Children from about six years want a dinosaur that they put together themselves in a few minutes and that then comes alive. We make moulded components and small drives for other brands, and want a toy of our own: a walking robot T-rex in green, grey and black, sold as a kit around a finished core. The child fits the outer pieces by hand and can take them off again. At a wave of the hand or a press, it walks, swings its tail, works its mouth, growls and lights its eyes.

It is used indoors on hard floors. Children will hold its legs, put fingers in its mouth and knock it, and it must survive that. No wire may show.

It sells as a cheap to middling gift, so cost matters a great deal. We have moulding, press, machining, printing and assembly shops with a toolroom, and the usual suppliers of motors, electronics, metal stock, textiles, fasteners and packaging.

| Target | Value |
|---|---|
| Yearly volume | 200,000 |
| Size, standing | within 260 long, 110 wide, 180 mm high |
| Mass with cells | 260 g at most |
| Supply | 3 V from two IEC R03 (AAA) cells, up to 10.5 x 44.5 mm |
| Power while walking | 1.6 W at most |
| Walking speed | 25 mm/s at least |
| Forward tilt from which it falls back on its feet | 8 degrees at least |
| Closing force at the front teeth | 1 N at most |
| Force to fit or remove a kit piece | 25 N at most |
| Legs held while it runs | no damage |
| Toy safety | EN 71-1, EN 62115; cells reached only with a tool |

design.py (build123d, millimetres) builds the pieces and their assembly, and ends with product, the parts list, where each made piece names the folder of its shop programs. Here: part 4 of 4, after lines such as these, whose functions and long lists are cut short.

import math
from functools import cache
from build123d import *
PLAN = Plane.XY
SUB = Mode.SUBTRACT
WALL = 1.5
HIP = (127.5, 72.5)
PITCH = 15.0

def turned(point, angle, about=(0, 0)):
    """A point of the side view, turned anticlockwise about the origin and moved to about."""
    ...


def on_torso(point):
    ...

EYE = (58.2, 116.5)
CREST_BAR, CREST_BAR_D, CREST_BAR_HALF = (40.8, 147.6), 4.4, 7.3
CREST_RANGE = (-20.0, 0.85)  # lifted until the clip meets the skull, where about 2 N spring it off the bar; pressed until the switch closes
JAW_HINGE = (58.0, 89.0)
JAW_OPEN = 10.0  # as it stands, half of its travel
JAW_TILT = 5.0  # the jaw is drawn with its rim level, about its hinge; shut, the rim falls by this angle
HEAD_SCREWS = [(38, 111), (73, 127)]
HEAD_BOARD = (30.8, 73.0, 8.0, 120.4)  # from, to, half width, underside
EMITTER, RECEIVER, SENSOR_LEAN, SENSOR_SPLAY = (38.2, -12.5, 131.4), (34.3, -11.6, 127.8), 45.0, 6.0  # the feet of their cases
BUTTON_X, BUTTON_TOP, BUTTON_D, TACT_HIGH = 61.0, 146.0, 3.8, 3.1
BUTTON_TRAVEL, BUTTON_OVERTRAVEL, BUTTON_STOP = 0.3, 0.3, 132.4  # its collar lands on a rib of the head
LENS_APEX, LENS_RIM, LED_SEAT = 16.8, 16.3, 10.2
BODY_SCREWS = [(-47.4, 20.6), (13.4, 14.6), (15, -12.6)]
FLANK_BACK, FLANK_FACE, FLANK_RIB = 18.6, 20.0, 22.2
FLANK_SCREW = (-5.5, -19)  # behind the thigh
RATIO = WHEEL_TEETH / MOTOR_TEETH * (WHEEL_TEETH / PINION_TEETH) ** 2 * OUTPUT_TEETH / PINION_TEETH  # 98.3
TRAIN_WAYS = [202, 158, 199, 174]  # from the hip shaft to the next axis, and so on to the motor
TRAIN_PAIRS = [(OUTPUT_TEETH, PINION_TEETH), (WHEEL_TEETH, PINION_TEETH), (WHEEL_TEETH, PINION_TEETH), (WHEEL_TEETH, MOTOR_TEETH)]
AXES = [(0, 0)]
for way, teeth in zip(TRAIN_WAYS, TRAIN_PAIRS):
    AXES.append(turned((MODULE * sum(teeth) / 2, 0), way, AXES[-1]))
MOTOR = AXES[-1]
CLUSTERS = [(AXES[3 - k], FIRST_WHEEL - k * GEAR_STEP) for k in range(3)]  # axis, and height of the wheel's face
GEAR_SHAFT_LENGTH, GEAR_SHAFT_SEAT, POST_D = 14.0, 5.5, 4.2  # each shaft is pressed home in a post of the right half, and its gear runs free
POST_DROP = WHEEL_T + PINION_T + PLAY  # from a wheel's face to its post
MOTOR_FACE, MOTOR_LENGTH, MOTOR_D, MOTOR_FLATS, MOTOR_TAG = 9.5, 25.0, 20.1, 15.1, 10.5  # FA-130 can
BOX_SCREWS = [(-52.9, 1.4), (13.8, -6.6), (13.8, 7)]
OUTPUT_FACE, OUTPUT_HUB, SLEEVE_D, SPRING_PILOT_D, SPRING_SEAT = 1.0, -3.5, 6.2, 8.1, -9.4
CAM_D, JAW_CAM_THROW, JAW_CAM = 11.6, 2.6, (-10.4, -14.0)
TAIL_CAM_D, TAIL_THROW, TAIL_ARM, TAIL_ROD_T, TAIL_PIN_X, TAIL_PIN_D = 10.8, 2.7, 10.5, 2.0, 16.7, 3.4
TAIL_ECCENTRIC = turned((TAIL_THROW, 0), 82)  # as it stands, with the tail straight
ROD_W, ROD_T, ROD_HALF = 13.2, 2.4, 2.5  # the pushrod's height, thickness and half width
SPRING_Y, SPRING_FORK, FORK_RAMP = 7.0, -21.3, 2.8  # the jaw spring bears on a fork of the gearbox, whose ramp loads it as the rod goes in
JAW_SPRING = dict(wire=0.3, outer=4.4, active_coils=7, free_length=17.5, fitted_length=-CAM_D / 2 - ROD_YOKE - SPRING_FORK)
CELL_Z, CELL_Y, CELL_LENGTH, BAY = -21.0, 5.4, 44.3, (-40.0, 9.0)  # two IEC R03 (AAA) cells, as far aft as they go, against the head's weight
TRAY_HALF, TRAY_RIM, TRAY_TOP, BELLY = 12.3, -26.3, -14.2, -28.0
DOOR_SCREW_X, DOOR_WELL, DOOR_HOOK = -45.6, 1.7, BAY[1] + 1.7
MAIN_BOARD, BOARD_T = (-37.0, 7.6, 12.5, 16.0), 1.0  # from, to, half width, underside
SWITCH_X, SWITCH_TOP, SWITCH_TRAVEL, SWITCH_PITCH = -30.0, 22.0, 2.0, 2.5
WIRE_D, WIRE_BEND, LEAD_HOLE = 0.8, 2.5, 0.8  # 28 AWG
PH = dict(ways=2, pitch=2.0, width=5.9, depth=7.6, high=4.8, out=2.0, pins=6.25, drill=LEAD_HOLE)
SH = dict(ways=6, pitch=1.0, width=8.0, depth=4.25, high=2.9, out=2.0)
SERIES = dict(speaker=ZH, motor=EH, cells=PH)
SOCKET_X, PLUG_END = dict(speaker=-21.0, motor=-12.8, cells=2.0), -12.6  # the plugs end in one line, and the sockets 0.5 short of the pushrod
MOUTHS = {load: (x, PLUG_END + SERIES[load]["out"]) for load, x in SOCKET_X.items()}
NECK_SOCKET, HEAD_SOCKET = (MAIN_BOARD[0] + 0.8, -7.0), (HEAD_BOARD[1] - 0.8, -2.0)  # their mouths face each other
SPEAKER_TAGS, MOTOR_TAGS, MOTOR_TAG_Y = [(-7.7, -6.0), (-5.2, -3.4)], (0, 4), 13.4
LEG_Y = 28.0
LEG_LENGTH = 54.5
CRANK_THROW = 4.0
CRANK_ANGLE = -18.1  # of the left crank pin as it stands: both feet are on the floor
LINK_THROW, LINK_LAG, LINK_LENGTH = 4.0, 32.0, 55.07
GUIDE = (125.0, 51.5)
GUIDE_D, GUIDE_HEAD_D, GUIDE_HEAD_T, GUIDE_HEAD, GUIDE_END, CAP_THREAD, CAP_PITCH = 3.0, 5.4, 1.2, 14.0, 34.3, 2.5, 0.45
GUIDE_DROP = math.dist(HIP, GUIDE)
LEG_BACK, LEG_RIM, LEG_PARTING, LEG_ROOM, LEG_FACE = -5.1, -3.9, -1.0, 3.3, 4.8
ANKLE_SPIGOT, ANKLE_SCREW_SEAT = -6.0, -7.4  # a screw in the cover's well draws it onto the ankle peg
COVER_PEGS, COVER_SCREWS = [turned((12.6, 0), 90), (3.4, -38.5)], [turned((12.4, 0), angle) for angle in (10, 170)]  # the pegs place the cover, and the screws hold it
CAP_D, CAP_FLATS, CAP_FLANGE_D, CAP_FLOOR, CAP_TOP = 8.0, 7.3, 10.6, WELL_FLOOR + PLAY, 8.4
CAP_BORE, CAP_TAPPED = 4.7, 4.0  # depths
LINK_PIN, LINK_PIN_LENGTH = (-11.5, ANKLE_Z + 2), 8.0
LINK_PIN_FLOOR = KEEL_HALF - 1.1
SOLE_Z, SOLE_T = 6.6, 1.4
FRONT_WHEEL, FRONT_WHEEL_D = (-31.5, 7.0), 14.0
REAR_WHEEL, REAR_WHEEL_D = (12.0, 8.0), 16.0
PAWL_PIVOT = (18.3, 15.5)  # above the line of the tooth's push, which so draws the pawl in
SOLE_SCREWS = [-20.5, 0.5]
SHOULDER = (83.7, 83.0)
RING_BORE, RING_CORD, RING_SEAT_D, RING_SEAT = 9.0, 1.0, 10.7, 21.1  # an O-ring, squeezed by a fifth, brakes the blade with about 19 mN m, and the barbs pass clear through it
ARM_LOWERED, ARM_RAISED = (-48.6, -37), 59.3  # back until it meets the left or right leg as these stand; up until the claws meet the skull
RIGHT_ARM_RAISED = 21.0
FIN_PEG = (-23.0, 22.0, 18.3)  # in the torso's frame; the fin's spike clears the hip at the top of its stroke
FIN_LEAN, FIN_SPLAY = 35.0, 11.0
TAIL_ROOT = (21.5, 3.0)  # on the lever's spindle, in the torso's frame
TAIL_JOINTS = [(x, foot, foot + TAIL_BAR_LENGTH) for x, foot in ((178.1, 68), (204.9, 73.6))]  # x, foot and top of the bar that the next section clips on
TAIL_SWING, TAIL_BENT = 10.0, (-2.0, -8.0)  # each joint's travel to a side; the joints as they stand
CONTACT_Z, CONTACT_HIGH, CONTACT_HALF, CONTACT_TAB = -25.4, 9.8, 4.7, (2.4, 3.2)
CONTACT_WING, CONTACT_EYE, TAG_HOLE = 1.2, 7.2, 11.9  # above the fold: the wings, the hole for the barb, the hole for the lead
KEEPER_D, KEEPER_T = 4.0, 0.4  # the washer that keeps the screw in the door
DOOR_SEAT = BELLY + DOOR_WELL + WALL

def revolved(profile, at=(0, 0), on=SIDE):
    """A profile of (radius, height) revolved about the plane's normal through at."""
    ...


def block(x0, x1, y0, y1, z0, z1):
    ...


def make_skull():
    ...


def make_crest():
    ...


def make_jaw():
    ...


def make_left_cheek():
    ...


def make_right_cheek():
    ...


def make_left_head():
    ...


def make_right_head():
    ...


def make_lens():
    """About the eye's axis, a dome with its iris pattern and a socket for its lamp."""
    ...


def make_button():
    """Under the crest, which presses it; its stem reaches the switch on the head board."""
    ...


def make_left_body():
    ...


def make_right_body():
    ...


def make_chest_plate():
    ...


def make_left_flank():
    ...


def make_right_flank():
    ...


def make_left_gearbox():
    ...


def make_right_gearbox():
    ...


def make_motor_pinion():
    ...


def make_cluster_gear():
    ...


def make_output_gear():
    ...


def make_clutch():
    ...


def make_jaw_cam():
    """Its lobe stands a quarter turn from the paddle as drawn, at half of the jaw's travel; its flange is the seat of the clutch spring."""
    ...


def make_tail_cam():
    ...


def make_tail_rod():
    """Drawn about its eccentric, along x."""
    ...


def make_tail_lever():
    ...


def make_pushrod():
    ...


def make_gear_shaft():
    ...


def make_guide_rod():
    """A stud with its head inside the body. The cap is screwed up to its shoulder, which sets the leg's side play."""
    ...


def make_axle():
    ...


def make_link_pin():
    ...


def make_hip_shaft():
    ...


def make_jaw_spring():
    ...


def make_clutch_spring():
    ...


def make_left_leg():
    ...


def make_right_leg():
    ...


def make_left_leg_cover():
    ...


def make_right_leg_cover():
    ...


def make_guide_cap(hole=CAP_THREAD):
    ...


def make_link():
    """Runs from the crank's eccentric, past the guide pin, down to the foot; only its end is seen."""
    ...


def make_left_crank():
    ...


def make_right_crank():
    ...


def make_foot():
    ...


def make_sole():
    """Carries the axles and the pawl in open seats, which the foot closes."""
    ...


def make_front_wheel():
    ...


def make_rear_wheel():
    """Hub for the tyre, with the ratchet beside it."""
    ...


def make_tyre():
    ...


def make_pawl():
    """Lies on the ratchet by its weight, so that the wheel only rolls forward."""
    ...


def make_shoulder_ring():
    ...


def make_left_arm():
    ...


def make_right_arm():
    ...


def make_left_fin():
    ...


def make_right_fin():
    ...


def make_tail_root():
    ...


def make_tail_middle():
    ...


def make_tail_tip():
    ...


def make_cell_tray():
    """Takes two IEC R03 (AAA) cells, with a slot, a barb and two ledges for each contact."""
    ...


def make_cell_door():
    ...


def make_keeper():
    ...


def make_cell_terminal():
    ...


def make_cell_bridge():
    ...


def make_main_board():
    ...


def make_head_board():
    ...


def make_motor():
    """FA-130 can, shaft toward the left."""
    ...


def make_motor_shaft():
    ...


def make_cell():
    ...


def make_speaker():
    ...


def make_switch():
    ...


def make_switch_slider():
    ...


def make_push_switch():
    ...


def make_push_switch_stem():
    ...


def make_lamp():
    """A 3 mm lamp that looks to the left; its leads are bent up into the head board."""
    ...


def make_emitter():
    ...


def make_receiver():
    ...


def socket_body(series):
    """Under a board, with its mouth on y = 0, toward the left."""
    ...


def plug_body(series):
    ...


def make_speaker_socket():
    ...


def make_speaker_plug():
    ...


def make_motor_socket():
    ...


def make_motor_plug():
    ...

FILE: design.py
def make_cell_socket():
    return socket_body(PH)


def make_cell_plug():
    return plug_body(PH)


def make_neck_socket():
    return socket_body(SH)


def make_neck_plug():
    return plug_body(SH)


def make_cover_screw():
    """2 x 6 countersunk tapping screw, about the top of its head."""
    with BuildPart() as screw:
        add(revolved([(0, -6), (0.2, -6), (1, -4.4), (1, -1), (2, 0), (0, 0)], on=PLAN))
        add([block(-1, 1, -0.2, 0.2, -0.8, 1), block(-0.2, 0.2, -1, 1, -0.8, 1)], mode=SUB)
    return screw.part


def make_screw(length):
    """2 mm pan-head tapping screw."""
    with BuildPart() as screw:
        add(revolved([(0, -length), (0.2, -length), (1, 1.6 - length), (1, 0), (1.9, 0), (1.9, 0.96), (1.3, 1.66), (0, 1.66)], on=PLAN))
        add([block(-1, 1, -0.2, 0.2, 0.8, 2), block(-0.2, 0.2, -1, 1, 0.8, 2)], mode=SUB)
    return screw.part


# ---------------------------------------------------------------- the pose

LEFT, RIGHT = -1, 1


def at(point, angle=0.0, y=0.0):
    """A place in the side view, turned anticlockwise."""
    return Location((point[0], y, point[1]), (0, -angle, 0))


def xyz(point, y=0.0):
    return [round(point[0], 3), round(y, 3), round(point[1], 3)]


def hanging(top, foot):
    """By how much a piece that is drawn hanging down is turned to reach from top to foot."""
    return math.degrees(math.atan2(foot[0] - top[0], top[1] - foot[1]))


def swung(joint, angle):
    return Pos(joint[0], 0, 0) * Rot(0, 0, angle) * Pos(-joint[0], 0, 0)


class Leg:
    """Where the pivots of one leg stand."""

    def __init__(self, side):
        self.y, self.phase = side * LEG_Y, CRANK_ANGLE + (180 if side == RIGHT else 0)
        self.pin = turned((CRANK_THROW, 0), self.phase, HIP)
        self.eccentric = turned((LINK_THROW, 0), self.phase - LINK_LAG, HIP)
        self.tilt = hanging(self.pin, GUIDE)
        self.ankle = turned((0, -LEG_LENGTH), self.tilt, self.pin)
        self.link_pin = self.on_foot(LINK_PIN)
        self.place, self.foot = at(self.pin, self.tilt, self.y), Pos(self.ankle[0], self.y, 0)
        self.link = at(self.eccentric, hanging(self.eccentric, self.link_pin), self.y)

    def on_foot(self, point):
        return (self.ankle[0] + point[0], point[1])


TORSO = at(HIP, -PITCH)
SHAFT = at(HIP, CRANK_ANGLE)
LEGS = {LEFT: Leg(LEFT), RIGHT: Leg(RIGHT)}
TAIL_MIDDLE = swung(TAIL_JOINTS[0], TAIL_BENT[0])
TAIL_END = TAIL_MIDDLE * swung(TAIL_JOINTS[1], TAIL_BENT[1])
FROM_LEFT = Rot(90, 0, 0)  # a screw's head looks to the left
MESH = [CRANK_ANGLE + PITCH]  # each gear is turned so that its pinion meshes with the wheel before
for way, (wheel, pinion) in zip(TRAIN_WAYS, TRAIN_PAIRS):
    MESH.append(way + 180 - (MESH[-1] - way - 180 / wheel) * wheel / pinion)

def fin_place(side):
    x, y, z = FIN_PEG
    return TORSO * Pos(x, side * y, z) * Rot(0, 0, side * FIN_SPLAY) * Rot(-side * FIN_LEAN, 0, 0)


if __name__ == "__main__":
    left, right = LEGS[LEFT], LEGS[RIGHT]
    legs, sides = (left, right), (LEFT, RIGHT)
    cluster, gear_shaft, lens, lamp, cap, link = make_cluster_gear(), make_gear_shaft(), make_lens(), make_lamp(), make_guide_cap(), make_link()
    foot, sole, front_wheel, rear_wheel, tyre, pawl = make_foot(), make_sole(), make_front_wheel(), make_rear_wheel(), make_tyre(), make_pawl()
    cell, terminal, long_screw, short_screw, axle = make_cell(), make_cell_terminal(), make_screw(8), make_screw(6), make_axle()
    link_pin, guide_rod, o_ring, cover_screw = make_link_pin(), make_guide_rod(), make_shoulder_ring(), make_cover_screw()
    neck_socket, neck_plug = make_neck_socket(), make_neck_plug()
    socket_places = {load: TORSO * Pos(*mouth, MAIN_BOARD[3]) for load, mouth in MOUTHS.items()}
    neck_places = [TORSO * Location((*NECK_SOCKET, MAIN_BOARD[3]), (0, 0, -90)), Location((*HEAD_SOCKET, HEAD_BOARD[3]), (0, 0, 90))]
    outward = {LEFT: Rot(0, 0, 0), RIGHT: Rot(0, 0, 180)}
    head_board_top = HEAD_BOARD[3] + BOARD_T
    assembly = Compound(children=[
        TORSO * make_right_body(),  # Right body-1
        TORSO * make_left_body(),  # Left body-1
        TORSO * make_chest_plate(),  # Chest plate-1
        TORSO * make_left_flank(),  # Left flank-1
        TORSO * make_right_flank(),  # Right flank-1
        fin_place(LEFT) * make_left_fin(),  # Left fin-1
        fin_place(RIGHT) * make_right_fin(),  # Right fin-1
        at(SHOULDER) * make_left_arm(),  # Left arm-1
        at(SHOULDER, -RIGHT_ARM_RAISED) * make_right_arm(),  # Right arm-1
        *[at(SHOULDER, 0, side * (RING_SEAT + 0.1 + RING_CORD / 2)) * FROM_LEFT * o_ring for side in sides],  # Shoulder ring
        make_left_head(),  # Left head-1
        make_right_head(),  # Right head-1
        make_skull(),  # Skull-1
        make_crest(),  # Crest-1
        make_left_cheek(),  # Left cheek-1
        make_right_cheek(),  # Right cheek-1
        at(JAW_HINGE, JAW_OPEN + JAW_TILT) * make_jaw(),  # Jaw-1
        *[at(EYE) * outward[side] * lens for side in sides],  # Lens
        *[at(EYE) * outward[side] * Pos(0, 1 - LED_SEAT, 0) * lamp for side in sides],  # Lamp
        make_button(),  # Button-1
        Pos(0, 0, HEAD_BOARD[3]) * make_head_board(),  # Head board-1
        Pos(BUTTON_X, 0, head_board_top) * make_push_switch(),  # Push switch-1
        Pos(BUTTON_X, 0, head_board_top) * make_push_switch_stem(),  # Push switch stem-1
        Pos(*EMITTER) * make_emitter(),  # Emitter-1
        Pos(*RECEIVER) * make_receiver(),  # Receiver-1
        TORSO * make_left_gearbox(),  # Left gearbox-1
        TORSO * make_right_gearbox(),  # Right gearbox-1
        TORSO * at(MOTOR) * make_motor(),  # Motor-1
        TORSO * at(MOTOR) * make_motor_shaft(),  # Motor shaft-1
        TORSO * at(MOTOR, MESH[4]) * make_motor_pinion(),  # Motor pinion-1
        *[TORSO * at(axis, MESH[3 - k], -face) * cluster for k, (axis, face) in enumerate(CLUSTERS)],  # Cluster gear
        *[TORSO * at(axis, 0, POST_DROP + GEAR_SHAFT_SEAT - GEAR_SHAFT_LENGTH / 2 - face) * gear_shaft for axis, face in CLUSTERS],  # Gear shaft
        SHAFT * make_hip_shaft(),  # Hip shaft-1
        SHAFT * make_output_gear(),  # Output gear-1
        SHAFT * make_clutch(),  # Clutch-1
        SHAFT * Pos(0, -SPRING_SEAT, 0) * FROM_LEFT * make_clutch_spring(),  # Clutch spring-1
        SHAFT * make_jaw_cam(),  # Jaw cam-1
        SHAFT * make_tail_cam(),  # Tail cam-1
        at(HIP, left.phase) * make_left_crank(),  # Left crank-1
        at(HIP, right.phase) * make_right_crank(),  # Right crank-1
        TORSO * make_pushrod(),  # Pushrod-1
        TORSO * Location((SPRING_FORK, SPRING_Y, ROD_W), (0, 90, 0)) * make_jaw_spring(),  # Jaw spring-1
        TORSO * at(TAIL_ECCENTRIC, hanging(TAIL_ECCENTRIC, (TAIL_PIN_X, 0)) - 90, -TAIL_ARM) * make_tail_rod(),  # Tail rod-1
        TORSO * make_tail_lever(),  # Tail lever-1
        make_tail_root(),  # Tail root-1
        TAIL_MIDDLE * make_tail_middle(),  # Tail middle-1
        TAIL_END * make_tail_tip(),  # Tail tip-1
        *[at(GUIDE) * outward[side] * guide_rod for side in sides],  # Guide rod
        *[at(GUIDE, -PITCH, side * LEG_Y) * outward[side] * cap for side in sides],  # Guide cap
        left.place * make_left_leg(),  # Left leg-1
        right.place * make_right_leg(),  # Right leg-1
        left.place * make_left_leg_cover(),  # Left leg cover-1
        right.place * make_right_leg_cover(),  # Right leg cover-1
        *[leg.link * link for leg in legs],  # Link
        *[leg.foot * foot for leg in legs],  # Foot
        *[leg.foot * sole for leg in legs],  # Sole
        *[leg.foot * at(LINK_PIN, 0, LINK_PIN_LENGTH / 2 - LINK_PIN_FLOOR) * link_pin for leg in legs],  # Link pin
        *[leg.foot * at(FRONT_WHEEL) * front_wheel for leg in legs],  # Front wheel
        *[leg.foot * at(REAR_WHEEL) * rear_wheel for leg in legs],  # Rear wheel
        *[leg.foot * at(REAR_WHEEL) * tyre for leg in legs],  # Tyre
        *[leg.foot * at(wheel) * axle for leg in legs for wheel in (FRONT_WHEEL, REAR_WHEEL)],  # Axle
        *[leg.foot * at(PAWL_PIVOT) * pawl for leg in legs],  # Pawl
        TORSO * make_cell_tray(),  # Cell tray-1
        TORSO * make_cell_door(),  # Cell door-1
        *[TORSO * Pos(BAY[1], side * CELL_Y, CONTACT_Z) * Rot(0, 0, 180) * terminal for side in sides],  # Cell terminal
        TORSO * Pos(BAY[0], 0, CONTACT_Z) * make_cell_bridge(),  # Cell bridge-1
        *[TORSO * Location((sum(BAY) / 2 + side * CELL_LENGTH / 2, side * CELL_Y, CELL_Z), (0, -side * 90, 0)) * cell for side in sides],  # Cell
        TORSO * Pos(0, 0, MAIN_BOARD[3]) * make_main_board(),  # Main board-1
        socket_places["speaker"] * make_speaker_socket(),  # Speaker socket-1
        socket_places["speaker"] * make_speaker_plug(),  # Speaker plug-1
        socket_places["motor"] * make_motor_socket(),  # Motor socket-1
        socket_places["motor"] * make_motor_plug(),  # Motor plug-1
        socket_places["cells"] * make_cell_socket(),  # Cell socket-1
        socket_places["cells"] * make_cell_plug(),  # Cell plug-1
        *[place * neck_socket for place in neck_places],  # Neck socket
        *[place * neck_plug for place in neck_places],  # Neck plug
        TORSO * make_speaker(),  # Speaker-1
        TORSO * Pos(SWITCH_X, 0, SWITCH_TOP) * make_switch(),  # Switch-1
        TORSO * Pos(SWITCH_X + SWITCH_TRAVEL / 2, 0, SWITCH_TOP) * make_switch_slider(),  # Switch slider-1
        *[TORSO * at(place, 0, -2) * FROM_LEFT * long_screw for place in BODY_SCREWS],  # Body screw
        *[TORSO * at(place, 0, -2) * FROM_LEFT * long_screw for place in BOX_SCREWS],  # Gearbox screw
        *[at(place, 0, -2) * FROM_LEFT * long_screw for place in HEAD_SCREWS],  # Head screw
        *[leg.foot * Location((x, 0, SOLE_Z), (180, 0, 0)) * short_screw for leg in legs for x in SOLE_SCREWS],  # Sole screw
        TORSO * Location((DOOR_SCREW_X, 0, BELLY + DOOR_WELL), (180, 0, 0)) * short_screw,  # Door screw-1
        TORSO * Pos(DOOR_SCREW_X, 0, DOOR_SEAT - KEEPER_T - 0.1) * make_keeper(),  # Keeper-1
        *[TORSO * at(FLANK_SCREW, 0, side * FLANK_FACE) * outward[side] * FROM_LEFT * short_screw for side in sides],  # Flank screw
        *[at(LEGS[side].ankle, 0, side * (LEG_Y + ANKLE_SCREW_SEAT)) * outward[-side] * FROM_LEFT * long_screw for side in sides],  # Ankle screw
        *[LEGS[side].place * at(place, 0, side * (LEG_BACK + 0.1)) * outward[-side] * FROM_LEFT * cover_screw for side in sides for place in COVER_SCREWS],  # Cover screw
    ])

    GREEN, GREY, BLACK, WHITE = "#9bd23c plastic", "#a4adb3 plastic", "#2c2c2f plastic", "#ece9de plastic"
    POM = "acetal (POM)"
    MADE = [
        ("ABS", GREEN, ["Skull", "Left cheek", "Right cheek", "Left leg", "Right leg", "Left leg cover", "Right leg cover", "Guide cap"]),
        ("ABS", GREY, ["Left body", "Right body", "Left arm", "Right arm", "Foot", "Sole", "Tail root", "Tail middle", "Tail tip", "Cell tray", "Cell door", "Button"]),
        ("ABS", BLACK, ["Jaw", "Left flank", "Right flank"]),
        ("PP", BLACK, ["Left fin", "Right fin"]),
        ("PA6-GF30", BLACK, ["Tail lever"]),
        ("ABS", "#6d6d73 plastic", ["Crest", "Chest plate"]),
        ("ABS", "#45484c plastic", ["Left head", "Right head"]),
        ("PC", "#22e022 clear plastic", ["Lens"]),
        (POM, GREY, ["Link"]),
        (POM, GREEN, ["Front wheel"]),
        (POM, BLACK, ["Rear wheel"]),
        (POM, WHITE, ["Cluster gear", "Clutch", "Jaw cam", "Tail cam", "Pawl"]),
        ("PA6", WHITE, ["Left gearbox", "Right gearbox", "Motor pinion", "Output gear", "Left crank", "Right crank", "Pushrod", "Tail rod"]),
        ("TPE", "black rubber", ["Tyre"]),
        ("steel C45", "nickel", ["Gear shaft", "Hip shaft", "Guide rod", "Axle", "Link pin"]),
        ("spring steel", "steel", ["Jaw spring", "Clutch spring"]),
        ("phosphor bronze", "nickel", ["Cell terminal", "Cell bridge"]),
        ("FR4", "green", ["Main board", "Head board"]),
    ]
    MOTOR_NAME, SWITCH_NAME, PUSH_NAME = "brushed motor 130, 3 V 0.4 A, 8000 rpm, short shaft", "slide switch SPDT 6 V 1 A, 2 mm travel", "tactile switch 6.5 x 6 x 3.1, 0.5 N, 15 V 20 mA, with return spring"
    BOUGHT = {
        "Motor": {"bought": MOTOR_NAME, "finish": "zinc steel", "material": "steel", "grams": 16.3},
        "Motor shaft": {"bought": MOTOR_NAME, "finish": "steel", "material": "steel", "grams": 0.7},
        "Switch": {"bought": SWITCH_NAME, "finish": "zinc steel", "material": "steel", "grams": 0.4},
        "Switch slider": {"bought": SWITCH_NAME, "finish": BLACK, "material": "PA6", "grams": 0.1},
        "Push switch": {"bought": PUSH_NAME, "finish": BLACK, "material": "PA6", "grams": 0.2},
        "Push switch stem": {"bought": PUSH_NAME, "finish": BLACK, "material": "PA6", "grams": 0.03},
        "Speaker": {"bought": "speaker 20 mm, 8 ohm 0.25 W", "finish": BLACK, "material": "steel", "grams": 2.5},
        "Lamp": {"bought": "green LED 3 mm, 20 mA, formed leads", "finish": "#30ff30 clear plastic", "material": "PC", "grams": 0.1},
        "Emitter": {"bought": "infrared emitter SFH 4350, 3 mm, 100 mA, formed leads", "finish": "clear plastic", "material": "PC", "grams": 0.1},
        "Receiver": {"bought": "phototransistor SFH 309 FA, 3 mm, formed leads", "finish": BLACK, "material": "PC", "grams": 0.1},
        "Cell": {"bought": "CELL AAA", "grams": 8},  # zinc-carbon; alkaline ones weigh 11.5 g
        "Shoulder ring": {"bought": "ORING 9x1"},
        **{name: {"bought": unit, "finish": WHITE, "material": "PA6", "grams": grams} for name, unit, grams in (
            ("Speaker socket", "socket JST S2B-ZR-SM4A-TF, 2 way, 1 A", 0.1), ("Speaker plug", "plug JST ZHR-2 with crimp contacts, 1 A", 0.05),
            ("Motor socket", "socket JST S2B-EH, 2 way, 3 A", 0.2), ("Motor plug", "plug JST EHR-2 with crimp contacts, 3 A", 0.15),
            ("Cell socket", "socket JST S2B-PH-K, 2 way, 2 A", 0.15), ("Cell plug", "plug JST PHR-2 with crimp contacts, 2 A", 0.1),
            ("Neck socket", "socket JST SM06B-SRSS-TB, 6 way, 1 A", 0.1), ("Neck plug", "plug JST SHR-06V-S with crimp contacts, 1 A", 0.05))},
        "Cover screw": {"bought": "countersunk tapping screw 2 x 6", "finish": "zinc steel", "material": "steel", "grams": 0.13,
                        "threads": [{"male": True, "d": 2, "pitch": -0.9, "from": [0, 0, -1], "to": [0, 0, -6]}]},
        "Keeper": {"bought": "retaining washer for 2 mm screws, 4 x 0.4", "finish": WHITE, "material": "PA6", "grams": 0.01},
        **{name: {"bought": "TAPPING 2x8"} for name in ("Body screw", "Gearbox screw", "Head screw", "Ankle screw")},
        **{name: {"bought": "TAPPING 2x6"} for name in ("Sole screw", "Door screw", "Flank screw")},
    }
    STRIDE = round(4 * CRANK_THROW * (LEG_LENGTH - GUIDE_DROP) / GUIDE_DROP)  # mm a turn of the hip shaft; the ratchets lose up to 3 of them
    HIP_SPEED = round(8000 * 6 / RATIO)  # degrees a second
    X, Y, Z = [1, 0, 0], [0, 1, 0], [0, 0, 1]
    BACK, UP = xyz(turned((1, 0), -PITCH)), xyz(turned((0, 1), -PITCH))  # the torso's long and upright axes

    def minus(way):
        return [-v for v in way]

    def inside(x, y, z):
        """A point of the torso's frame."""
        return xyz(on_torso((x, z)), y)

    def put(copies, way=None, travel=40):
        return {"put": copies if isinstance(copies, list) else [copies], **({"from": way, "travel": travel} if way else {})}

    def numbered(name, *numbers):
        return [f"{name}-{k}" for k in numbers]

    sockets, plugs = ([f"{name} {half}-1" for name in ("Speaker", "Motor", "Cell")] for half in ("socket", "plug"))
    bodies = {
        "frame": ["Right body-1"],
        # The output gear is free on the clutch's sleeve, and turns with it only while the clutch holds
        "hip shaft": ["Hip shaft-1", "Output gear-1", "Clutch-1", "Clutch spring-1", "Jaw cam-1", "Tail cam-1", "Left crank-1", "Right crank-1"],
        **{f"gear {k}": [f"Cluster gear-{k}"] for k in (1, 2, 3)},
        "rotor": ["Motor shaft-1", "Motor pinion-1"],
        "pushrod": ["Pushrod-1"], "jaw": ["Jaw-1"],
        "tail rod": ["Tail rod-1"], "tail root": ["Tail lever-1", "Tail root-1"], "tail middle": ["Tail middle-1"], "tail tip": ["Tail tip-1"],
        "left arm": ["Left arm-1"], "right arm": ["Right arm-1"],
        "crest": ["Crest-1"], "button": ["Button-1", "Push switch stem-1"], "slider": ["Switch slider-1"],
    }
    joins = [
        ["Motor pinion-1", "Motor shaft-1", "press"], *([f"Gear shaft-{k}", "Right gearbox-1", "press"] for k in (1, 2, 3)),
        *([copy, "Hip shaft-1", "press"] for copy in ("Clutch-1", "Jaw cam-1", "Tail cam-1", "Left crank-1", "Right crank-1")),
        ["Tail root-1", "Tail lever-1", "snap"], ["Tail middle-1", "Tail root-1", "snap"], ["Tail tip-1", "Tail middle-1", "snap"],
        ["Skull-1", "Left head-1", "snap"], ["Skull-1", "Right head-1", "snap"], ["Crest-1", "Skull-1", "snap"],
        *([copy, "Head board-1", "solder"] for copy in ("Push switch-1", "Emitter-1", "Receiver-1", "Lamp-1", "Lamp-2", "Neck socket-2")),
        *([copy, "Main board-1", "solder"] for copy in ("Switch-1", "Neck socket-1", *sockets)),
        *([plug, socket, "press"] for plug, socket in zip(plugs, sockets)), *([f"Neck plug-{k}", f"Neck socket-{k}", "press"] for k in (1, 2)),
        *([copy, "Cell tray-1", "snap"] for copy in ("Cell terminal-1", "Cell terminal-2", "Cell bridge-1")),
    ]
    joints = [
        {"name": "hip", "type": "hinge", "on": "frame", "moves": "hip shaft", "at": xyz(HIP), "axis": Y},
        *({"name": f"gear {k}", "type": "hinge", "on": "frame", "moves": f"gear {k}", "at": xyz(on_torso(AXES[4 - k])), "axis": Y} for k in (1, 2, 3)),
        {"name": "rotor", "type": "hinge", "on": "frame", "moves": "rotor", "at": xyz(on_torso(MOTOR)), "axis": Y},
        # These are the strokes that the cam gives; a finger opens the jaw 3 degrees more, onto its heel
        {"name": "pushrod", "type": "slide", "on": "frame", "moves": "pushrod", "at": inside(SPRING_FORK, 0, ROD_W), "axis": BACK, "range": [-JAW_CAM_THROW, JAW_CAM_THROW]},
        {"name": "jaw", "type": "hinge", "on": "frame", "moves": "jaw", "at": xyz(JAW_HINGE), "axis": minus(Y), "range": [-JAW_OPEN, JAW_OPEN]},
        {"name": "tail rod", "type": "hinge", "on": "hip shaft", "moves": "tail rod", "at": inside(TAIL_ECCENTRIC[0], -TAIL_ARM, TAIL_ECCENTRIC[1]), "axis": Y},
        {"name": "tail root", "type": "hinge", "on": "frame", "moves": "tail root", "at": inside(TAIL_ROOT[0], 0, TAIL_ROOT[1]), "axis": UP, "range": [-15, 15]},
        *({"name": name, "type": "hinge", "on": on, "moves": name, "at": list((place * Pos(joint[0], 0, (joint[1] + joint[2]) / 2)).position), "axis": Z,
           "range": [-TAIL_SWING - bent, TAIL_SWING - bent], "holds_by": "load"}
          for name, on, place, joint, bent in zip(("tail middle", "tail tip"), ("tail root", "tail middle"), (Pos(), TAIL_MIDDLE), TAIL_JOINTS, TAIL_BENT)),
        # Crest and button go down twice as far before the button's collar lands, and the board gives
        {"name": "crest", "type": "hinge", "on": "frame", "moves": "crest", "at": xyz(CREST_BAR), "axis": Y, "range": list(CREST_RANGE), "holds_by": "hand"},
        {"name": "button", "type": "slide", "on": "frame", "moves": "button", "at": [BUTTON_X, 0, 135], "axis": minus(Z), "range": [0, BUTTON_TRAVEL], "holds_by": ["Push switch-1", "Push switch stem-1"]},
        {"name": "power", "type": "slide", "on": "frame", "moves": "slider", "at": inside(SWITCH_X, 0, SWITCH_TOP), "axis": BACK, "range": [-SWITCH_TRAVEL, 0], "holds_by": ["Switch-1", "Switch slider-1"]},
    ]
    loops = [
        {"between": ["tail root", "tail rod"], "type": "slot", "at": inside(TAIL_PIN_X, -TAIL_ARM, 0), "axis": UP, "along": Y},
    ]
    followers = [{"joint": "pushrod", "between": ["Pushrod-1", "Jaw cam-1"], "toward": 1}, {"joint": "jaw", "between": ["Jaw-1", "Pushrod-1"], "toward": 1},
                 {"joint": "button", "between": ["Button-1", "Crest-1"], "toward": -1}]
    stops, leg_groups, leg_steps = [], [], []
    for k, (side, name) in enumerate(((LEFT, "left"), (RIGHT, "right")), 1):
        leg, Name, out = LEGS[side], name.title(), [0, side, 0]
        front_axle, rear_axle = numbered("Axle", 2 * k - 1, 2 * k)
        screws, cover_screws = numbered("Sole screw", 2 * k - 1, 2 * k), numbered("Cover screw", 2 * k - 1, 2 * k)
        swing = [angle - RIGHT_ARM_RAISED * (side == RIGHT) for angle in (ARM_LOWERED[k - 1], ARM_RAISED)]
        bodies |= {f"{name} leg": [f"{Name} leg-1", f"{Name} leg cover-1", f"Ankle screw-{k}", *cover_screws], f"{name} link": [f"Link-{k}"], f"{name} foot": [f"Foot-{k}", f"Sole-{k}", f"Link pin-{k}", *screws],
                   f"{name} front wheel": [f"Front wheel-{k}", front_axle], f"{name} rear wheel": [f"Rear wheel-{k}", f"Tyre-{k}", rear_axle], f"{name} pawl": [f"Pawl-{k}"]}
        joins += [[a, b, "press"] for a, b in (
            (f"{Name} flank-1", f"{Name} body-1"), (f"{Name} cheek-1", f"{Name} head-1"), (f"Lens-{k}", f"{Name} head-1"),
            (f"Guide rod-{k}", f"{Name} body-1"), (f"Link pin-{k}", f"Foot-{k}"),
            (f"Front wheel-{k}", front_axle), (f"Rear wheel-{k}", rear_axle), (f"Tyre-{k}", f"Rear wheel-{k}"))]
        joins += [[f"{Name} arm-1", f"{Name} flank-1", "snap"], [f"{Name} fin-1", f"{Name} flank-1", "snap"]]
        joints += [{"name": f"{name} {joint}", "type": "hinge", "on": on, "moves": f"{name} {moves}", "at": xyz(point, leg.y), "axis": Y} for joint, on, moves, point in (
            ("crank pin", "hip shaft", "leg", leg.pin), ("eccentric", "hip shaft", "link", leg.eccentric), ("ankle", f"{name} leg", "foot", leg.ankle),
            ("front wheel", f"{name} foot", "front wheel", leg.on_foot(FRONT_WHEEL)), ("rear wheel", f"{name} foot", "rear wheel", leg.on_foot(REAR_WHEEL)))]
        joints.append({"name": f"{name} pawl", "type": "hinge", "on": f"{name} foot", "moves": f"{name} pawl", "at": xyz(leg.on_foot(PAWL_PIVOT), leg.y), "axis": Y, "range": [-1, 12]})
        joints.append({"name": f"{name} shoulder", "type": "hinge", "on": "frame", "moves": f"{name} arm", "at": xyz(SHOULDER, side * FLANK_FACE), "axis": Y,
                       "range": swing, "holds_by": [f"Shoulder ring-{k}", f"{Name} arm-1"]})
        stops += [{"joint": f"{name} shoulder", "at": angle, "between": [f"{Name} arm-1", copy]} for angle, copy in zip(swing, (f"{Name} leg-1", "Skull-1"))]
        loops += [{"between": [f"{name} leg", "frame"], "type": "slot", "at": xyz(GUIDE, leg.y), "axis": Y, "along": xyz(turned((0, 1), leg.tilt))},
                  {"between": [f"{name} link", f"{name} foot"], "at": xyz(leg.link_pin, leg.y), "axis": Y}]
        followers.append({"joint": f"{name} pawl", "between": [f"Pawl-{k}", f"Rear wheel-{k}"], "toward": -1})
        leg_groups += [
            {"group": f"{name} front wheel", "steps": [put(f"Front wheel-{k}"), put(front_axle, minus(Y), 16)]},
            {"group": f"{name} rear wheel", "steps": [put(f"Rear wheel-{k}"), put(f"Tyre-{k}", Y, 12), put(rear_axle, minus(Y), 16)]},
            {"group": f"{name} leg", "steps": [
                put(f"Sole-{k}"), put(f"@{name} front wheel", Z, 20), put(f"@{name} rear wheel", Z, 20), put(f"Pawl-{k}", Z, 15), put(f"Foot-{k}", Z, 25), put(screws, minus(Z), 15),
                put(f"Link-{k}", Z, 15), put(f"Link pin-{k}", Y, 20), put(f"{Name} leg-1", out, 30), put(f"{Name} crank-1", minus(out), 20),
                put(f"{Name} leg cover-1", minus(out), 20), put([f"Ankle screw-{k}", *cover_screws], minus(out), 14)]},
            {"group": f"{name} body", "steps": [put(f"{Name} body-1"), put(f"Guide rod-{k}", minus(out), 25)]},
        ]
        leg_steps += [put(f"Flank screw-{k}", out, 10), put(f"@{name} leg", out, 40), put(f"Guide cap-{k}", out, 12),
                      put(f"Shoulder ring-{k}", out, 6), put(f"{Name} arm-1", out, 20), put(f"{Name} fin-1", UP, 15)]
    stops += [{"joint": name, "at": way * TAIL_SWING - bent, "between": pair} for name, bent, pair in zip(("tail middle", "tail tip"), TAIL_BENT, (["Tail middle-1", "Tail root-1"], ["Tail tip-1", "Tail middle-1"]))
              for way in (-1, 1)]

    order = [
        {"group": "motor", "steps": [put(["Motor-1", "Motor shaft-1"]), put("Motor pinion-1", minus(Y), 8)]},
        {"group": "hip shaft", "steps": [put("Hip shaft-1"), put("Jaw cam-1", Y, 20), put("Clutch spring-1", minus(Y)), put("Output gear-1", minus(Y), 32), put("Clutch-1", minus(Y), 36)]},
        {"group": "pushrod", "steps": [put("Pushrod-1"), put("Jaw spring-1", minus(BACK), 22)]},
        {"group": "drive", "steps": [
            put("Right gearbox-1"), put(numbered("Gear shaft", 1, 2, 3), minus(Y), 20), put("@motor", minus(Y)), put("@pushrod", minus(Y), 25), put("@hip shaft", minus(Y), 55),
            *(put(f"Cluster gear-{k}", minus(Y), 25) for k in (3, 2, 1)),
            put("Tail cam-1", minus(Y), 25), put("Tail rod-1", minus(Y), 20), put("Left gearbox-1", minus(Y), 30), put(numbered("Gearbox screw", 1, 2, 3), minus(Y), 25)]},
        {"group": "tray", "steps": [put("Cell tray-1"), put(["Cell terminal-1", "Cell terminal-2", "Cell bridge-1"], minus(UP), 16)]},
        {"group": "chest", "steps": [put("Chest plate-1"), put("Speaker-1", BACK, 8)]},
        {"group": "main board", "steps": [put("Main board-1"), put("Neck socket-1", minus(UP), 6), put(sockets, minus(UP), 6), put(["Switch-1", "Switch slider-1"], UP, 6)]},
        {"group": "head board", "steps": [put("Head board-1"), put(["Push switch-1", "Push switch stem-1"], Z, 6), put(["Emitter-1", "Receiver-1"], Z, 6), put(["Neck socket-2", "Lamp-1", "Lamp-2"], minus(Z), 6)]},
        {"group": "door", "steps": [put("Cell door-1"), put("Keeper-1", UP, 4)]},
        *({"group": f"{name.lower()} head", "steps": [put(f"{name} head-1"), put(f"Lens-{k}", way, 20)]} for k, name, way in ((1, "Left", Y), (2, "Right", minus(Y)))),
        *leg_groups,
        put("@right body"), put("Tail lever-1", minus(Y), 20), put("@tray", minus(Y), 30), put("@chest", minus(Y), 30), put("@drive", minus(Y), 55), put("@main board", minus(Y), 45),
        put(plugs, minus(Y), 10), put("Neck plug-1", minus(BACK), 4),
        put("@left body", minus(Y), 30), put(numbered("Body screw", 1, 2, 3), minus(Y), 30),
        put("@right head", Y, 30), put("@head board", minus(Y), 30), put("Neck plug-2", X, 3), put("Button-1", minus(Y), 25), put("@left head", minus(Y), 30), put(numbered("Head screw", 1, 2), minus(Y), 25),
        put("Left flank-1", minus(Y), 20), put("Right flank-1", Y, 20),
        put("Jaw-1", minus(UP), 25), put("Left cheek-1", minus(Y), 15), put("Right cheek-1", Y, 15), put("Skull-1", Z, 50), put("Crest-1", Z, 25),
        put(numbered("Cell", 1, 2), minus(UP), 15), {**put("@door", minus(BACK), 3), "turn": {"at": inside(BAY[1], 0, BELLY + WALL), "axis": Y, "angle": -10}}, put("Door screw-1", minus(UP), 12),
        *leg_steps,
        put("Tail root-1", X, 15), put("Tail middle-1", X, 10), put("Tail tip-1", X, 10),
    ]

    def lead(colour, *corners):
        """A wire that runs straight from corner to corner, with an arc at each."""
        corners = [Vector(corner) for corner in corners]
        ways = [(b - a).normalized() for a, b in zip(corners, corners[1:])]
        points = [(corners[0], ways[0])]
        for corner, before, after in zip(corners[1:], ways, ways[1:]):
            take = WIRE_BEND * math.tan(math.radians(before.get_angle(after)) / 2)
            points += [(corner - before * take, before), (corner + after * take, after)]
        points.append((corners[-1], ways[-1]))
        return {"d": WIRE_D, "finish": f"{colour} plastic", "through": [["frame", *([round(v, 3) for v in vector] for vector in point)] for point in points]}

    def to_plug(load, way, y):
        """A lead's last two corners, from which it runs into the front (-1) or rear (1) way of its plug."""
        x = SOCKET_X[load] + way * SERIES[load]["pitch"] / 2
        return inside(x, y, plug_z[load]), inside(x, PLUG_END, plug_z[load])

    def neck_lead(colour, way):
        body_y, head_y = (socket[1] + (way - (SH["ways"] - 1) / 2) * SH["pitch"] for socket in (NECK_SOCKET, HEAD_SOCKET))
        body_z, head_z, over_guide = MAIN_BOARD[3] - SH["high"] / 2, HEAD_BOARD[3] - SH["high"] / 2, ROD_W + 3.2
        return lead(colour, inside(NECK_SOCKET[0] - SH["out"], body_y, body_z), inside(-42, body_y, body_z), inside(-52, head_y, over_guide), inside(-63, head_y, over_guide),
                    [HEAD_SOCKET[0] + SH["out"] + 4.6, head_y, head_z], [HEAD_SOCKET[0] + SH["out"], head_y, head_z])

    # Cell rail: 3 V from two AAA cells in series; 0.5 A walking, 0.75 A at the clutch's slip or in a roar. It runs by the cell leads to J1 of the main board,
    # through the resettable fuse F1, the slide switch, which stops everything, and the MOSFET Q2, which blocks cells put in backwards.
    # Logic rail: 3.3 V, 0.2 A, from the step-up converter U2, which works down to 0.9 V and so rides through the motor's start.
    # Motor: on the cell rail, by the low-side MOSFET Q1 (5 A) with flyback diode, and the motor leads from J2.
    # Speaker: bridge output of the voice chip U3, by the speaker leads from J3.
    # Eyes (Q3), infrared emitter (Q4, pulsed): by the six neck leads from J4
    # (plus, ground, eyes, emitter, sensor, button) to J1 of the head board, on which they are soldered.
    # The leads are soldered to motor, speaker and terminals beforehand, and plugged in once the boards are seated; their bends give the slack.
    plug_z = {load: MAIN_BOARD[3] - series["high"] / 2 for load, series in SERIES.items()}
    tag_top, box_top, under_ribs = MOTOR[1] + MOTOR_TAG, 10.6, 13.6
    lanes = ((-1, -15.2), (1, -16.1))  # the way in the plug, and the lead's lane along the left wall

    cables = [
        lead("red", inside(BAY[1] + 0.1, -CELL_Y, CONTACT_Z + TAG_HOLE), inside(11, -CELL_Y + 2, -12.4), inside(11, 7.4, -12.4), inside(12.3, 8.6, -7.4), inside(12.3, 8.6, 7.2), inside(8.2, 8.6, 11.5),
             inside(8.2, lanes[0][1], 11.5), *to_plug("cells", 1, lanes[0][1])),
        lead("black", inside(BAY[1] + 0.1, CELL_Y, CONTACT_Z + TAG_HOLE), inside(10.8, CELL_Y + 3, -13.2), inside(12.3, 11, -8), inside(12.3, 11, 8.6), inside(9.2, 11, 12.3),
             inside(9.2, lanes[1][1], 12.3), *to_plug("cells", -1, lanes[1][1])),
        *(lead("white", inside(-56.3, y, z), inside(-52.2, y, z + 4), inside(-52.2, y, 6), inside(-46, lane + 3.4, 12.2), inside(-36, lane + 3.4, under_ribs), inside(-30, lane, under_ribs), *to_plug("speaker", way, lane))
          for (y, z), (way, lane) in zip(reversed(SPEAKER_TAGS), lanes)),
        *(lead(colour, inside(MOTOR[0] + tag, MOTOR_TAG_Y, tag_top), inside(MOTOR[0] + tag, MOTOR_TAG_Y, box_top), inside(MOTOR[0] + tag, lane, box_top), inside(-19, lane, box_top), *to_plug("motor", way, lane))
          for colour, tag, (way, lane) in zip(("red", "blue"), reversed(MOTOR_TAGS), lanes)),
        *(neck_lead(colour, way) for way, colour in enumerate(("red", "black", "green", "yellow", "grey", "orange"))),
    ]

    product = {
        "name": "Buildable walking robot T-rex",
        "yearly": 200000,
        "pieces": {name: {"folder": name.lower().replace(" ", "_"), "material": material, "finish": finish} for material, finish, names in MADE for name in names} | BOUGHT,
        "bodies": bodies, "joins": joins, "joints": joints, "stops": stops, "loops": loops, "followers": followers,
        "couples": [{"follows": follows, "drive": drive, "ratio": -wheel / pinion, "between": pair} for (follows, drive, *pair), (wheel, pinion) in zip((
            ("gear 3", "hip", "Cluster gear-3", "Output gear-1"), ("gear 2", "gear 3", "Cluster gear-2", "Cluster gear-3"),
            ("gear 1", "gear 2", "Cluster gear-1", "Cluster gear-2"), ("rotor", "gear 1", "Motor pinion-1", "Cluster gear-1")), TRAIN_PAIRS)],
        "springs": [{"copy": "Jaw spring-1", "from": ["frame", inside(SPRING_FORK, SPRING_Y, ROD_W)],
                     "to": ["pushrod", inside(SPRING_FORK + JAW_SPRING["fitted_length"], SPRING_Y, ROD_W)]},
                    {"copy": "Clutch spring-1", "from": ["hip shaft", xyz(HIP, -SPRING_SEAT)], "to": ["hip shaft", xyz(HIP, -OUTPUT_FACE)]}],
        # 0.6 mN m at 8000 rpm through 98:1 at 60%; the clutch slips at the peak
        "drives": [{"joint": "hip", "by": ["Motor-1", "Motor shaft-1"], "rated": 0.035, "peak": 0.07, "speed": HIP_SPEED}],
        # Both feet stay on the floor: the torso rocks 8 degrees to each side, and the pawls let the feet roll forward in turn.
        "rolls": {"along": minus(X), "wobbles": True, "wheels": [wheel for k, name in ((1, "left"), (2, "right"))
                                                                for wheel in ([f"{name} front wheel", f"Front wheel-{k}"], [f"{name} rear wheel", f"Tyre-{k}"])]},
        "cables": cables,
        "order": order,
        "show": [{"move": {"left shoulder": 40, "right shoulder": -35}, "seconds": 0.6}, {"move": {"left shoulder": 0, "right shoulder": 0, "crest": CREST_RANGE[1]}, "seconds": 0.6},
                 {"move": {"crest": 0}, "light": True, "seconds": 0.2},
                 *({"move": {"hip": 180 * step, "roll": STRIDE * step / 2, **{name: (-1) ** (step + 1) * (TAIL_SWING - 1) - bent for name, bent in zip(("tail middle", "tail tip"), TAIL_BENT)}},
                    "seconds": round(180 / HIP_SPEED, 2), "steady": True} for step in range(1, 13))],
        "spec": {"grams": 205, "size": [230, None, 156], "volts": 3, "watts": 1.6},
    }
    for name in ("Cell terminal", "Cell bridge"):
        product["pieces"][name]["flexible"] = True
    product["pieces"]["Guide rod"]["threads"] = [{"male": True, "d": CAP_THREAD, "pitch": CAP_PITCH, "from": [0, -GUIDE_END, 0], "to": [0, -LEG_Y - CAP_FLOOR - 0.5, 0]}]
    product["pieces"]["Guide cap"]["threads"] = [{"male": False, "d": CAP_THREAD, "pitch": CAP_PITCH, "from": [0, -CAP_FLOOR, 0], "to": [0, -CAP_FLOOR - CAP_TAPPED, 0]}]
